**Hand-over after the visit to the pharmacy chain**

The chain wants an own-label pill splitter: a pocket tool that cuts a tablet in two and keeps the spare half. Its customers on half doses are mostly older people, many of them with weak hands.

- **Volume and price:** 300,000 a year. It is a cheap counter article, and cost decides the order.
- **Tablets:** round, 6 to 16 mm across and 2 to 6 mm thick, with nothing to set or swap between sizes. The hardest need about 100 N to split.
- **Effort:** no more than 50 N from one thumb, at any tablet size.
- **Accuracy:** the cut within 0.5 mm of the tablet's middle.
- **Storage:** at least 10 cm³, easy to reach with a finger. Stored halves must not get under the cutting edge.
- **Size when shut:** at most 100 x 40 x 32 mm, and at most 35 g.
- **Loading:** with the tool open on a table, two fingers must reach the tablet's place from above. It must stay open when let go.
- **Carrying:** it must stay shut in a handbag, and an adult's finger must not reach the edge while it is shut.
- **Life:** 2,000 cuts, with rinsing by hand in warm soapy water.
- **Materials:** whatever touches the tablet needs a food-contact declaration.
- **Looks:** glossy, in the chain's blue.

It works by itself and fits no other equipment.

We would make it as we make our other household goods. We have a toolroom, moulding presses, welding and printing equipment, and assembly benches. Our usual suppliers do turned and pressed metal, wire springs, die casting, rubber, heat treatment, grinding, plating and cartons.

The designer's answer:

**Getting 100 N out of a weak thumb**

A thumb gives 50 N and a hard tablet wants 100 N, so a plunger pressed straight down is out. I need a lever with a ratio above 2 for the worst tablet, which is the one farthest from the pivot.

I put the hinge at the rear, the tablet just ahead of it and the thumb at the front end of a lid. The spare halves need a tray, and its place decides the lever. Behind the hinge, it would need a cover of its own. An open tray 38 mm long with its walls would also take about 42 of the 100 mm allowed. The thumb's arm would then be about 44 mm, against 28 mm for a 16 mm tablet, and the push would be 64 N. In front of the tablet, the tray's length becomes lever and the same lid covers it. So the order from the front is tray, cutting deck, hinge.

The pivot is 84.5 mm back and 5 mm up. A push square to the roof at the middle of the thumb grip has an arm of 70 mm.

**One holder for every tablet**

A row of round pockets fits only the sizes it was made for, and sliding jaws add pieces. Two fixed walls in a V centre any round tablet. Each wall stands 29 degrees from the centre line. A 16 mm tablet then lies 8 / sin 29° = 16.5 mm ahead of the V's point, with an arm of 28 mm to the pivot. It needs 100 x 28 / 70 = 40 N. At 20 degrees it would lie 7 mm farther forward and use up all 50 N.

The deck falls 11 degrees toward the hinge, so a tablet pushed into the V tends to stay there. A ridge 1 mm high runs under the edge, so the tablet breaks over a line and not on a flat. Under the ridge a rib goes down to the table. It is about 1.0 mm thick at its foot, and 100 N on only 6 mm of its length gives 16 MPa, which ABS carries.

**The blade**

The edge runs from 49 to 74 mm back, which just covers a 16 mm tablet. Its rear end passes through a 1.6 mm gap at the point of the V. The strip is 0.5 mm thick and 9 mm wide, and 6 mm of it stands bare. When the lid is shut, the plastic beside the blade is 6.5 mm over the ridge and clears a 6 mm tablet.

I choose stainless steel 420, hardened to about 53 HRC, because it is rinsed and has to last 2,000 cuts. The edge is 22 degrees included.

Moulding the lid around a sharp blade would mean loading blades into a hot tool in every cycle. I push the blade into a seat afterwards. Its back bears on the lid's roof, so the cut does not load the fastening. Three plastic stakes through 1.5 mm holes only stop it pulling out.

**A hinge without a pin**

A steel pin is one more piece to buy and press in 300,000 times. Two studs moulded inside the lid's cheeks can snap into eyes in a hinge block on the base. The cut lifts the lid at the hinge. With a 6 mm tablet the thumb gives only 25 N of the 100 N, so the studs are pulled up with nearly 80 N, or 40 N each. Open hooks would let go, so the eyes are closed. The studs are 4 mm across and 1.2 mm long, which gives 40 / 12.6 = 3.2 MPa in shear.

To get in, each cheek has to spread about 1.4 mm. Ramps of 20 degrees on the block's ends do the spreading, and the window's corners in the lid's roof have a 6.5 mm radius because they bend. Once home, each cheek is still pushed out by 0.25 mm. That pinch centres the blade and adds friction to hold the lid at any angle.

**Shut, and safe in a bag**

The lid's front wall lands on the base's rim and sets the edge 0.49 mm over the ridge. The skirts stay 0.3 mm clear of the ledges and land only under a heavy hand. A nub 0.7 mm high on each side of the deck clicks into a dimple in the skirt. A cross wall in the lid comes down to 0.3 mm over the land behind the tray, so no stored half can slide under the edge.

The lid is open at the rear. The base's rear wall stands only 1.2 mm higher than the rear corner of the edge, and a fingertip could press into the 7 mm gap over that wall. So two plates on the wall rise to 18.5 mm, about 1.5 mm short of the lid's roof. The blade swings through the slot between them, and a post in the lid, behind the blade, fills that slot when the lid is shut. A wall across the lid would close the gap too, but would stiffen the roof where the cheeks have to spread.

**Making and assembling it**

Both mouldings are ABS. It takes a gloss and a colour, and it is stiffer than polypropylene, which matters for keeping the blade in line. At this volume hardened moulds are right. Main walls are about 2 to 3 mm with 1 degree of draft; ribs are thinner, with 0.5 degree.

The base's mould opens up and down, with the deck and hinge block cored from below. A slide at each side forms an eye and a nub. The lid's mould needs no slides: steel reaching through the window at the rear forms the tops of the studs and the back of the post, and the dimples are shallow enough to strip off the core. That is why the lid's rear is open.

The blade is pierced and blanked from soft strip, hardened, ground from both sides and passivated. There are no catalogue parts; our pressing, heat-treatment and grinding suppliers make the blade to drawing.

Assembly starts with the blade. It is pushed between the lid's jaws until its back meets the roof, and staked. The lid is then laid on the base shut, so that it covers the edge, and its tail is pressed down until both studs snap in. A swing of the lid shows whether the blade clears the V and the deck.

**Against the brief**

What is said here of size, mass, tablet range, thumb force and cost leaves out the edge's guard called for below, and must be worked out again with it.

- **Size and mass:** met, at 89 x 35 x 28 mm and an estimated 29 g, of which the blade is 0.8 g.
- **Tablet range:** not shown in full. Tablets 6 to 16 mm across and up to 6 mm thick fit. Clean splitting at 2 mm is to be tested. So is a tablet 6 mm across and 6 mm thick: the edge meets it at about 20 degrees and tends to push it out of the V. If it slips, the pivot must move back, which flattens that angle but costs some thumb force.
- **Thumb force:** met, at 40 N for the 16 mm tablet plus a few newtons where the catch closes. Smaller tablets need less.
- **Accuracy:** not shown yet; the hinge's play alone keeps within the 0.5 mm. The studs have 0.1 mm all round over a 22 mm span, which can put the edge 0.25 mm off at the centre of a 16 mm tablet and 0.3 mm at its far rim. That leaves 0.2 mm for moulding scatter, which is to be measured.
- **Storage:** met, at 29.7 x 38 x 10.5 mm, or 11.8 cm³, with the cross wall between tray and edge. With the lid up the whole tray is open above, so a finger reaches in easily.
- **Loading:** missed in part, as two fingers reach only the V's mouth. On a table the lid goes to 95 degrees and rests on its tail, wholly behind the deck. The walls leave no room for fingers beside a small tablet, so it is set down at the mouth and pushed in with one fingertip. That is to be tried with a 6 mm tablet: its front rim lies 3 / sin 29° + 3 = 9.2 mm ahead of the V's point, where the V is only 10 mm wide, and a broad fingertip may jam before the tablet is home. Whether that will do is a question for the chain, as I see no cheap way to make room and still centre every size. Holding at smaller angles depends on the pinch and is to be tested.
- **Finger and edge when shut:** met by the sizes. The front and sides are closed. At the open rear the widest gap left is about 3 mm, between each plate and the cheek beside it, and it lies 9 mm to the side of the blade. It is still to be tested with a small finger.
- **Staying shut:** to be tested. I estimate 4 N at the nose to open it.
- **Life and rinsing:** to be tested.
- **Food contact:** to be confirmed for the ABS grade, its blue and the steel.
- **Gloss and colour:** met, with polished moulds and coloured ABS.
- **Cost:** not costed. There are three pieces and no screws, pins or springs.

Some weak spots stay open, the first above all. With the lid open the edge is bare, because a guard would add pieces. It can cut an unsteady hand, so the lid needs a guard that uncovers the edge only as it shuts. How that clears a 6 mm tablet, and what it adds to the thumb's push, must be worked out. The cut lifts the studs in their eyes and adds 0.07 mm to the edge's clearance; with moulding scatter, single tools may stand 0.7 mm off the ridge and leave a skin on a soft tablet. So the drawn gap must come down as far as the measured scatter allows. I estimate 1.6 to 1.8% strain as the lid snaps on, but bending the cheek alone gives 2.5%, about where ABS yields. The strain must be worked out for the whole lid before the moulds are cut, and the studs shortened or the cheeks thinned if it stays that high. The first shots must still be checked for whitening at the window's corners. In the hand the lid can be forced far past 95 degrees, and a push on its nose there loads the studs harder than any cut. It needs a stop well away from the pivot, or studs that spring out unbroken; neither is in the model yet.

Open points:

- **Guard:** the model that follows doesn't have it yet, and this holds up its release.
- **Loading:** the chain's answer is needed before release too.
- **Hinge and gap:** so are the lid's stop, the snap-on strain and the edge's gap.

design.py (build123d, millimetres) builds the pieces and their assembly, and ends with product, the parts list, where each made piece names the folder of its shop programs. Its other words: bodies: what moves as one, the first standing still; joins: how the copies of a body hold; joints: a tree, each at 0 in the pose drawn; holds_by: the pair that keeps a setting, or hand, or load; loose: taken away before the rest moves; lifted: off the floor for this move; stops: copies that meet at the end of a range; followers: pushed along until they touch; order: each copy with the way it comes from, and how far; show: about six seconds of the product at work; set: formed after fitting; prop: only held or worked on; limbs: a latch, tab or flap that bends as part of its piece; yearly: how many are made in a year; spec: the ratings, loads, sizes and flows of such a product; turn: leaves its place by turning.

FILE: design.py
"""Pill splitter: a moulded base with tray and V holder, and a snap-on lid with the blade staked in."""
from math import cos, degrees, radians, sin, tan

from build123d import *


# Both mouldings, lid shut: x across, y from the front toward the hinge
WIDTH = 35
WALL = 2
SIDE = 2.3
DRAFT = 1
RIB_DRAFT = 0.5
SHUT_DRAFT = 3  # of the front wall of the room under the deck
EDGE_R = 1.2
INSIDE_R = 0.5
SMALL_R = 0.3
RIM_Z = 12.5
KNEE_Y = 42
SLOPE = 11  # of the ledges, the deck and the blade
PLAY = 0.25

# Base
BASE_L = 77.5
TRAY_END = 40.5
DECK_Y = 45
DECK_LEAN = 9
DECK_RISE = 3.8
CROWN = 1  # the tablet breaks over this ridge
V_ANGLE = 29  # each wall, from the centre line
V_WALL = 1.7
V_MOUTH = 25.6
V_END = 73
V_TOP = [(DECK_Y, 20), (60, 19.2), (74, 16.5)]  # the walls' arched top
V_GAP = 1.6  # the blade passes here
RIB = 1.3  # under the cutting line and ahead of each end of the hinge block
RIB_X = 10
PLATE_X = 5.6  # two plates on the rear wall keep a finger from the blade, which swings between them
PLATE_W = 6.75
PLATE_Z = 18.5

# Hinge: the lid's cheeks spread over the base's block until their studs drop into its eyes
PIVOT_Y = 84.5
PIVOT_Z = 5
CHEEK_R = 4.5
CHEEK_STEP = 0.1
BLOCK_Z = 12.8
BLOCK_END = 89
BLOCK_R = 5
SHOULDER_Z = 8.3  # above it the block's ends lean in, to lead the studs on
RAMP = 20
EYE_D = 4.2
STUD_D = 4
STUD_L = 1.2
STUD_R = 0.2
PINCH = 0.25  # each cheek is drawn free, so far into the block: they centre the blade and hold the lid where it is left
OPEN = 34.5
WIDE_OPEN = 209  # the lid's rear wall meets the base's lower edge

# Catch: a low nub on each side of the deck clicks into a dimple in the skirt
NUB_Y = 70
NUB_L = 6
NUB_W = 3.4
NUB_H = 0.7
NUB_FLANK = 25
DIMPLE = 0.35
DIMPLE_UP = 0.2  # it sits so much higher than the nub, whose flank then draws the lid down

# Lid
RELIEF = 0.3  # the front wall is the stop; under a heavy hand the skirts land before the edge does
NOSE = (0.8, 17)
RIDGE = (46.5, 28)
RIDGE_R = 4
TAIL_Z = 21
TAIL_LEAN = 3
CROSS_Y = 42.5
CROSS_T = 1.2
WINDOW_W = 23
WINDOW_Y = 77  # where it ends in the roof
WINDOW_R = 6.5  # its corners there carry the cut, and bend as the cheeks spread
WEB = 1.6  # the window's side walls, which carry the studs
GUSSET_Y = 67  # each web runs out along the roof to here
GUSSET_Z = 17
GUSSET_R = 8
GRIPS = 5
GRIP_FROM = 4.5
GRIP_PITCH = 2.2
GRIP_L = 31
GRIP_W = 1.6
GRIP_H = 0.8
GRIP_FLANK = 20

# Blade
BLADE_L = 25.4
BLADE_W = 9
BLADE_T = 0.5
BLADE_END = 74
EDGE_ANGLE = 22
EDGE_GAP = 0.5  # over the crown, lid shut
BARE = 6  # so much of the blade's width stands out of its seat
JAW_T = 1.5  # the seat's jaws stand left and right in turn, so that the mould needs no thin fin
JAW_GAP = 1
JAW_R = 0.8
KEY_D = 1.5  # a hot punch stakes a jaw into each of these holes
KEY_PITCH = 10.5
KEYS = 3
HEAD_D = 2
HEAD_H = 0.3

# The tablet: the work, as the two halves that it is split into
TABLET_D = 12
TABLET_H = 6


def slant(angle):
    return tan(radians(angle))


def ledge(y, rise=0):
    """The place at y on the base's sloping ledge, or so far above it."""
    return y, RIM_Z - (y - KNEE_Y) * slant(SLOPE) + rise


def ceiling(y, rise=0):
    """The place at y under the lid's rear roof, which backs the blade and thickens toward the hinge, or so far above it."""
    return ledge(y, EDGE_RISE + BLADE_W / cos(radians(SLOPE)) + rise)


def rear(z, inset=0):
    """The place at height z on the base's rear wall."""
    return BASE_L - inset - z * slant(DRAFT), z


def cheek(side, z, inset=0):
    """The place at height z on the front (-1) or rear (1) tangent of the lid's round cheek."""
    return PIVOT_Y + side * (CHEEK_R / cos(radians(TAIL_LEAN)) - inset) - (z - PIVOT_Z) * slant(TAIL_LEAN), z


INNER = WIDTH / 2 - SIDE
DECK_X = INNER - PLAY
EDGE_RISE = DECK_RISE + CROWN + EDGE_GAP
DOWNHILL = (0, 1, -slant(SLOPE))
LIP = (RIM_Z * slant(DRAFT), RIM_Z)
HEEL = cheek(-1, ledge(PIVOT_Y - CHEEK_R, RELIEF)[1])
BEHIND = PIVOT_Y + 4 * CHEEK_R
BLADE_OUTLINE = [(-BLADE_L, 0), (0, 0), (0, BLADE_W), (-BLADE_L, BLADE_W)]  # the edge lies along x
KEY_AT = [((i - (KEYS - 1) / 2) * KEY_PITCH - BLADE_L / 2, (BARE + BLADE_W) / 2) for i in range(KEYS)]
BLADE_PLACE = Pos(0, *ledge(BLADE_END, EDGE_RISE)) * Rot(-SLOPE, 0, 0) * Plane.YZ.location
LID_PLACE = Pos(0, PIVOT_Y, PIVOT_Z) * Rot(-OPEN, 0, 0) * Pos(0, -PIVOT_Y, -PIVOT_Z)
TABLET_Y = V_END + V_GAP / 2 / slant(V_ANGLE) - TABLET_D / 2 / sin(radians(V_ANGLE))
TABLET_PLACE = Pos(0, *ledge(TABLET_Y, DECK_RISE + CROWN + TABLET_H / 2 / cos(radians(SLOPE)))) * Rot(-SLOPE, 0, 0)


def across(profile, half, angle=DRAFT, z=0):
    """A side view (a sketch or its corners) drawn across x: half wide each way at height z, narrowing upward by angle."""
    with BuildPart() as body:
        with BuildSketch(Plane.YZ):
            if isinstance(profile, Sketch):
                add(profile)
            else:
                Polygon(*profile, align=None)
        box = extrude(amount=2 * half, both=True).bounding_box()
        low, high = box.min.Z - 1, box.max.Z + 1
        with BuildSketch(Plane.XZ.offset(-box.center().Y)):
            Polygon(*[(side * (half - (level - z) * slant(angle)), level) for side, level in ((-1, low), (1, low), (1, high), (-1, high))], align=None)
        extrude(amount=box.size.Y, both=True, mode=Mode.INTERSECT)
    return body.part


def downhill(section, place, length):
    """A front view (its corners) drawn from place along the slope, so far in y."""
    with BuildPart() as body:
        with BuildSketch(Plane.XZ.offset(-place[0])):
            with Locations((0, place[1])):
                Polygon(*section, align=None)
        extrude(amount=length / cos(radians(SLOPE)), dir=DOWNHILL)
    return body.part


def deck_slab(drop=0):
    """All that lies under the crowned deck, or under its inner face."""
    z = DECK_RISE - drop
    return downhill([(-INNER, -RIM_Z - WALL), (INNER, -RIM_Z - WALL), (INNER, z), (0, z + CROWN), (-INNER, z)], ledge(KNEE_Y), BASE_L)


def deck():
    """The cutting deck with its two V walls, and the rear wall that keeps crumbs out of the hinge."""
    tip_in, tip_out = V_GAP / 2, V_GAP / 2 + V_WALL / cos(radians(V_ANGLE))
    foot, top = ledge(DECK_Y, -EDGE_R), RIDGE[1]
    with BuildPart() as holder:
        with BuildSketch(Plane.XY.offset(ledge(V_END, WALL)[1])):
            Polygon((V_MOUTH / 2, KNEE_Y), (INNER, KNEE_Y), (INNER, V_END - (INNER - tip_out) / slant(V_ANGLE)), (tip_out, V_END),
                    (tip_in, V_END), (V_MOUTH / 2, V_END - (V_MOUTH / 2 - tip_in) / slant(V_ANGLE)), align=None)
            mirror(about=Plane.YZ)
        extrude(amount=RIM_Z, taper=RIB_DRAFT)
        with BuildSketch(Plane.YZ):
            with BuildLine():
                ThreePointArc(*V_TOP)
                Polyline(V_TOP[-1], (BASE_L, 0), (0, 0), V_TOP[0])
            make_face()
        extrude(amount=WIDTH, both=True, mode=Mode.INTERSECT)
        add(deck_slab())
        add(across([ledge(BASE_L - WALL - SMALL_R), ledge(BASE_L), (BASE_L, BLOCK_Z), (BASE_L - WALL, BLOCK_Z)], WIDTH / 2))
        add(across([foot, rear(PIVOT_Z - WALL), rear(top), (DECK_Y + (top - foot[1]) * slant(DECK_LEAN), top)], DECK_X), mode=Mode.INTERSECT)
        tops = [edge for face in holder.faces().filter_by(GeomType.CYLINDER) + holder.faces().filter_by(Plane.XY) for edge in face.edges()]
        brow = holder.edges().filter_by(lambda edge: edge.center().Y < DECK_Y + WALL and SMALL_R < abs(edge.center().X) < V_MOUTH / 3)
        fillet(tops + brow, SMALL_R)
    return holder.part


def hollow():
    """The room under the deck, less its three ribs"""
    front, top = TRAY_END + WALL, RIM_Z + DECK_RISE
    with BuildPart() as room:
        add(deck_slab(WALL))
        add(across([(DECK_Y + WALL, 0), rear(0, WALL), rear(top, WALL), (DECK_Y + WALL + top * slant(SHUT_DRAFT), top)], DECK_X - WALL), mode=Mode.INTERSECT)
        add(across([(front - LIP[0], 0), rear(0, WALL), rear(ledge(BASE_L - WALL, -WALL)[1], WALL), ledge(front, -WALL)], INNER))
        with BuildSketch(Plane.XY.offset(top)):
            with Locations(*[(x, DECK_Y) for x in (-RIB_X, 0, RIB_X)]):
                Rectangle(RIB, BASE_L)
        extrude(amount=-top, taper=RIB_DRAFT, mode=Mode.SUBTRACT)
        fillet(room.edges(Select.LAST).filter_by(lambda edge: edge.center().Z > 0), SMALL_R)
    return room.part


def block(front, inset=0):
    """The hinge block from y = front back, or the room so far inside it."""
    top, end = BLOCK_Z - inset, BLOCK_END - inset
    half = WINDOW_W / 2 + PINCH + PIVOT_Z * slant(DRAFT) - inset
    shoulder = half - SHOULDER_Z * slant(DRAFT)
    with BuildPart() as body:
        with BuildSketch(Plane.YZ) as side:
            Polygon((front, 0), (end, 0), (end - top * slant(DRAFT), top), (front + top * slant(DRAFT), top), align=None)
            fillet(side.vertices().sort_by_distance((end, top))[0], BLOCK_R - inset)
        extrude(amount=WIDTH, both=True)
        with BuildSketch(Plane.XZ):
            Polygon((0, -WALL), (half + WALL * slant(DRAFT), -WALL), (shoulder, SHOULDER_Z), (shoulder - BLOCK_Z * slant(RAMP), SHOULDER_Z + BLOCK_Z),
                    (0, SHOULDER_Z + BLOCK_Z), align=None)
            mirror(about=Plane.YZ)
        extrude(amount=-BEHIND, mode=Mode.INTERSECT)
    return body.part


def block_room():
    """The block is cored from below"""
    with BuildPart() as room:
        add(block(BASE_L, WALL))
        fillet(room.edges().filter_by(lambda edge: edge.center().Z > SMALL_R and abs(edge.center().Z - SHOULDER_Z) > SMALL_R), INSIDE_R)
    return room.part


def nubs(height, rise=0):
    """The catch's two nubs, their crests so far out from the deck's sides"""
    y, z = ledge(NUB_Y, DECK_RISE / 2 + rise)
    thick = NUB_H + NUB_W * slant(DRAFT)
    with BuildPart() as pair:
        with BuildSketch(Plane((DECK_X - z * slant(DRAFT) + height - thick, y, z), x_dir=DOWNHILL, z_dir=(1, 0, 0))):
            SlotOverall(NUB_L, NUB_W)
        extrude(amount=thick, taper=90 - NUB_FLANK)
        mirror(about=Plane.YZ)
    return pair.part


def make_base():
    with BuildPart() as base:
        add(across([(0, 0), rear(0), rear(ledge(BASE_L)[1]), ledge(KNEE_Y), LIP], WIDTH / 2))
        fillet(base.edges().filter_by(lambda edge: abs(edge.center().Y - KNEE_Y) > SMALL_R), EDGE_R)
        # Tray
        with BuildSketch(Plane.XY.offset(RIM_Z)):
            with Locations((0, (SIDE + TRAY_END) / 2)):
                RectangleRounded(2 * DECK_X, TRAY_END - SIDE, EDGE_R)
        extrude(amount=WALL - RIM_Z, taper=DRAFT, mode=Mode.SUBTRACT)
        levels = base.edges(Select.LAST).group_by(Axis.Z)
        fillet(levels[0], INSIDE_R)
        fillet(levels[-1], SMALL_R)
        add(deck())
        add(nubs(NUB_H))
        # Hinge block, with an eye in each end
        with BuildPart() as hinge:
            add(block(BASE_L - WALL + SMALL_R))
            fillet(hinge.edges().filter_by(lambda edge: edge.center().Y > BASE_L and abs(edge.center().Z - SHOULDER_Z) > SMALL_R), EDGE_R)
        # Plates that close the lid's open rear to a finger
        with BuildPart() as plates:
            with BuildSketch(Plane.XY.offset(BLOCK_Z - SMALL_R)):
                with Locations((PLATE_X, BASE_L - INSIDE_R)):
                    Rectangle(PLATE_W, WALL)
            extrude(amount=PLATE_Z - BLOCK_Z + SMALL_R, taper=RIB_DRAFT)
            fillet(plates.edges().group_by(Axis.Z)[-1], SMALL_R)
            mirror(about=Plane.YZ)
        add([hollow(), block_room()], mode=Mode.SUBTRACT)
        with Locations((0, PIVOT_Y, PIVOT_Z)):
            Cylinder(EYE_D / 2, WIDTH, rotation=(0, 90, 0), mode=Mode.SUBTRACT)
    return base.part


def lid_body(half, angle, z):
    """The lid's outside, solid, with its edges rounded."""
    with BuildSketch() as side:
        with BuildLine():
            arc = CenterArc((PIVOT_Y, PIVOT_Z), CHEEK_R, 180 + TAIL_LEAN, 180)
            Polyline(arc @ 1, cheek(1, TAIL_Z), RIDGE, NOSE, LIP, ledge(KNEE_Y, RELIEF), HEEL, arc @ 0)
        make_face()
    with BuildPart() as body:
        add(across(side.sketch, half, angle, z))
        fillet(body.edges().filter_by(Axis.X).sort_by(Axis.Z)[-1], RIDGE_R)
        ends = body.edges().filter_by(Axis.X).filter_by(lambda edge: edge.center().Y < WALL or abs(edge.center().Z - TAIL_Z) < SMALL_R)
        fillet(ends + body.edges().filter_by(lambda edge: abs(edge.center().X) > INNER), EDGE_R)
    return body.part


def webs():
    """The window's side walls, each with a gusset under the roof"""
    knee = cheek(-1, GUSSET_Z)
    with BuildSketch() as side:
        Polygon(cheek(-1, -WALL), (BEHIND, -WALL), ceiling(BEHIND, WALL), ceiling(GUSSET_Y, WALL), ceiling(GUSSET_Y), knee, align=None)
        fillet(side.vertices().sort_by_distance(knee)[0], GUSSET_R)
    return across(side.sketch, WINDOW_W / 2 + WEB, -DRAFT, PIVOT_Z)


def lid_room():
    """The inside of the lid, open below and between the webs, less the cross wall that shuts the tray off from the blade."""
    with BuildPart() as room:
        add(across([(WALL, 0), cheek(1, 0, WALL), ceiling(cheek(1, TAIL_Z - WALL, WALL)[0]), ceiling(RIDGE[0]), (NOSE[0] + WALL, NOSE[1] - WALL + SMALL_R)], INNER))
        with BuildSketch(Plane.XY.offset(RIM_Z + RELIEF)):
            with Locations((0, CROSS_Y)):
                Rectangle(WIDTH, CROSS_T)
        extrude(amount=RIDGE[1], taper=-RIB_DRAFT, mode=Mode.SUBTRACT)
        add(webs(), mode=Mode.SUBTRACT)
        upper = room.edges().filter_by(lambda edge: edge.bounding_box().max.Z > RIM_Z + 2 * RELIEF)
        fillet(upper.filter_by(lambda edge: edge.center().Y < GUSSET_Y - WALL or abs(edge.center().X) > INNER - INSIDE_R), INSIDE_R)
        # Between the webs the rear is open, and a haunch joins each to the roof
        with BuildPart() as between:
            add(across([(GUSSET_Y - WALL, 0), (BEHIND, 0), ceiling(BEHIND), ceiling(GUSSET_Y - WALL)], WINDOW_W / 2, RIB_DRAFT, PIVOT_Z))
            fillet(between.edges().group_by(Axis.Z)[-2], EDGE_R)
    return room.part


def window():
    """The opening in the lid's rear. The mould forms the tops of the studs through its part in the roof"""
    with BuildPart() as opening:
        for z, front, radius in ((PIVOT_Z, PIVOT_Y - STUD_D, STUD_D / 2), (TAIL_Z + WALL, WINDOW_Y, WINDOW_R)):
            with BuildSketch(Plane.XY.offset(z)):
                with Locations((0, front)):
                    RectangleRounded(WINDOW_W + 2 * (z - PIVOT_Z) * slant(DRAFT), WIDTH, radius, align=(Align.CENTER, Align.MIN))
        loft()
    return opening.part


def seat():
    """The blade's seat: a stop at each end, and between them jaws with a lead-in"""
    inner, outer, tip = BLADE_T / 2, BLADE_T / 2 + JAW_T, (BARE - BLADE_W) / cos(radians(SLOPE))
    first, last = ((BLADE_PLACE * Pos(*corner)).position.Y for corner in ((-BLADE_L, BARE), (0, BLADE_W)))
    pitch = (last - first + JAW_GAP) / (2 * KEYS - 1)
    flank = [(outer + tip * slant(DRAFT), tip), (outer, INSIDE_R)]
    jaw = [(inner, INSIDE_R), (inner, tip + INSIDE_R), (inner + SMALL_R, tip), *flank]
    with BuildPart() as jaws:
        for y, length in ((first - RIB, RIB), (last, 2 * RIB)):
            add(downhill([*flank, *[(-x, z) for x, z in reversed(flank)]], ceiling(y), length))
        for i in range(2 * KEYS - 1):
            add(downhill([((-1) ** i * x, z) for x, z in jaw], ceiling(first + i * pitch), pitch - JAW_GAP))
    return jaws.part


def moulded_lid():
    """The lid as it leaves the mould."""
    roof = Plane((0, *NOSE), x_dir=(1, 0, 0), z_dir=(0, NOSE[1] - RIDGE[1], RIDGE[0] - NOSE[0]))
    below = across([(HEEL[0] - WALL, 0), (BEHIND, 0), cheek(1, PIVOT_Z), (HEEL[0], HEEL[1] - CHEEK_STEP)], WIDTH)
    with BuildPart() as lid:
        # Shell; below the parting line the cheeks step back and lean inward
        with BuildPart():
            add(lid_body(WIDTH / 2 - PIVOT_Z * slant(DRAFT) - CHEEK_STEP, -DRAFT, PIVOT_Z))
            add(below, mode=Mode.INTERSECT)
        add(lid_body(WIDTH / 2, DRAFT, 0) - below)
        add(lid_room(), mode=Mode.SUBTRACT)
        add(seat())
        fillet(lid.edges(Select.LAST).filter_by(Axis((0, 0, 0), DOWNHILL)).filter_by(
            lambda edge: abs(edge.center().X) > JAW_T and edge.center().Z > ceiling(edge.center().Y, -SMALL_R)[1]), JAW_R)
        # Post behind the blade: it fills the slot between the base's plates, and the window trims its back
        add(across([(BLADE_END + WALL, BLOCK_Z + RELIEF), (PIVOT_Y - STUD_D, BLOCK_Z + RELIEF),
                    ceiling(PIVOT_Y - STUD_D, INSIDE_R), ceiling(BLADE_END + WALL, INSIDE_R)], JAW_T, -DRAFT, BLOCK_Z))
        add([window(), nubs(PLAY + DIMPLE, DIMPLE_UP)], mode=Mode.SUBTRACT)
        # Studs
        with BuildPart() as studs:
            with BuildSketch(Plane((WINDOW_W / 2 - STUD_L, PIVOT_Y, PIVOT_Z), z_dir=(1, 0, 0))):
                Circle(STUD_D / 2)
            extrude(amount=STUD_L + WEB / 2)
            fillet(studs.edges().sort_by(Axis.X)[0], STUD_R)
            mirror(about=Plane.YZ)
        # Thumb grip
        with BuildSketch(roof):
            with Locations(*[(0, GRIP_FROM + i * GRIP_PITCH) for i in range(GRIPS)]):
                SlotOverall(GRIP_L, GRIP_W)
        extrude(amount=GRIP_H, taper=GRIP_FLANK)
        fillet(lid.edges(Select.LAST).group_by(Axis(roof.origin, roof.z_dir))[-1], SMALL_R)
    return lid.part


def make_lid():
    with BuildPart() as lid:
        add(moulded_lid())
        # Stakes: what the punch sinks into a jaw runs through the blade's hole, and forms a head in the anvil
        with Locations(*[BLADE_PLACE * Pos(*at) for at in KEY_AT]):
            Cylinder(KEY_D / 2, BLADE_T)
            with Locations((0, 0, -(BLADE_T + HEAD_H) / 2)):
                Cylinder(HEAD_D / 2, HEAD_H)
            with Locations((0, 0, BLADE_T / 2 + JAW_T)):
                Cylinder(HEAD_D / 2, 2 * (HEAD_H + BLADE_T * (KEY_D / HEAD_D) ** 2), mode=Mode.SUBTRACT)
    return lid.part


def make_blade():
    with BuildPart() as blade:
        with BuildSketch() as outline:
            Polygon(*BLADE_OUTLINE, align=None)
            fillet(outline.vertices(), SMALL_R)
            with Locations(*KEY_AT):
                Circle(KEY_D / 2, mode=Mode.SUBTRACT)
        extrude(amount=BLADE_T / 2, both=True)
        # Edge, ground from both sides
        with BuildSketch(Plane.YZ):
            Polygon((0, 0), (BLADE_T / slant(EDGE_ANGLE / 2), BLADE_T), (0, BLADE_T), align=None)
            mirror(about=Plane.XZ)
        extrude(amount=2 * BLADE_L, both=True, mode=Mode.SUBTRACT)
    return blade.part


def make_tablet_half():
    with BuildPart() as half:
        with BuildSketch(Plane.YZ):
            Ellipse(TABLET_D / 2, TABLET_H / 2)
            split(bisect_by=Plane.YZ)
        revolve(axis=Axis.Z, revolution_arc=180)
    return half.part


if __name__ == "__main__":
    assembly = Compound(children=[
        Location() * make_base(),  # Base-1
        LID_PLACE * make_lid(),  # Lid-1
        LID_PLACE * BLADE_PLACE * make_blade(),  # Blade-1
        *[TABLET_PLACE * Rot(0, 0, turn) * make_tablet_half() for turn in (0, 180)],  # Tablet half
    ])

PIVOT = [0, PIVOT_Y, PIVOT_Z]
HALVES = {"left half": -1, "right half": 1}
CHEEKS = {"left cheek": -1, "right cheek": 1}
ROOT_Z = ceiling(WINDOW_Y)[1]
SPREAD = round(degrees((STUD_L + PINCH) / (ROOT_Z - PIVOT_Z)), 1)
CHEEK_X = WINDOW_W / 2 - STUD_L - SMALL_R
product = {
    "name": "Pill splitter",
    "yearly": 300000,
    "pieces": {
        "Base": {"folder": "base", "material": "ABS", "finish": "#3f94d6 plastic"},
        "Lid": {"folder": "lid", "material": "ABS", "finish": "#3f94d6 plastic", "set": True},
        "Blade": {"folder": "blade", "material": "stainless steel 420", "finish": "stainless steel"},
        "Tablet half": {"bought": "tablet 12 x 6, one half", "finish": "#f3ece2 plastic", "grams": 0.3, "prop": True},
    },
    "bodies": {"base": ["Base-1"], "lid": ["Lid-1", "Blade-1"], "left half": ["Tablet half-1"], "right half": ["Tablet half-2"]},
    "joins": [["Lid-1", "Blade-1", "stake"]],
    "joints": [
        # The lid's cheeks pinch the base's block. Lifting is needed only past 95 degrees, where the lid's tail meets the table
        {"name": "lid", "type": "hinge", "on": "base", "moves": "lid", "at": PIVOT, "axis": [-1, 0, 0],
         "range": [-OPEN, WIDE_OPEN - OPEN], "lifted": True, "holds_by": ["Lid-1", "Base-1"]},
        # The tablet only lies on the deck; its halves part toward the mouth of the V
        *[{"name": name, "type": "slide", "on": "base", "moves": name, "at": list(TABLET_PLACE.position),
           "axis": [side * slant(V_ANGLE / 2), -1, slant(SLOPE)], "range": [0, BASE_L], "loose": True} for name, side in HALVES.items()],
    ],

    "limbs": [{"name": name, "of": "Lid-1", "box": [[min(side * CHEEK_X, side * WIDTH), KNEE_Y + WALL, 0], [max(side * CHEEK_X, side * WIDTH), BEHIND, ROOT_Z]],
               "at": list((LID_PLACE * Pos(side * WINDOW_W / 2, NUB_Y, ROOT_Z)).position), "axis": [0, -side, side * slant(OPEN)], "range": [0, SPREAD]}
              for name, side in CHEEKS.items()],
    "followers": [{"joint": name, "between": [name, "Base-1"], "toward": -1} for name in CHEEKS],
    "stops": [{"joint": "lid", "at": -OPEN, "between": ["Lid-1", "Base-1"]}, {"joint": "lid", "at": WIDE_OPEN - OPEN, "between": ["right cheek", "Base-1"]}],
    "order": [
        {"put": ["Base-1"]},
        # The blade is pushed between the jaws until its back meets the roof, and staked
        {"group": "lid", "steps": [{"put": ["Lid-1"]}, {"put": ["Blade-1"], "from": [0, -slant(OPEN), -1], "travel": 30}]},
        # The lid is laid on shut, so that it covers the blade, and its tail is pressed down until the studs click
        {"put": ["@lid"], "turn": {"at": PIVOT, "axis": [-1, 0, 0], "angle": -OPEN}, "path": [[0, 0, 30]]},
        # The user lays the tablet in, whole
        *[{"put": [f"Tablet half-{n}"], "path": [[0, -10, 4], [0, -70, 0]]} for n in (1, 2)],
    ],
    "show": [
        {"move": {"lid": 92 - OPEN}, "seconds": 1.2},
        {"move": {"lid": 16 - OPEN}, "seconds": 1.5},
        {"move": {"lid": -OPEN, **dict.fromkeys(HALVES, 6)}, "seconds": 1},
        {"move": {"lid": 30}, "seconds": 2},
    ],
    "spec": {"grams": 29, "loads": [  # a thumb on the grip, and what it puts on the tablet
        {"joint": "lid", "newtons": 40},
        {"on": "Base-1", "newtons": 120, "way": [0, -slant(SLOPE), -1], "at": [0, *ledge(TABLET_Y, DECK_RISE + CROWN)]}]},
}
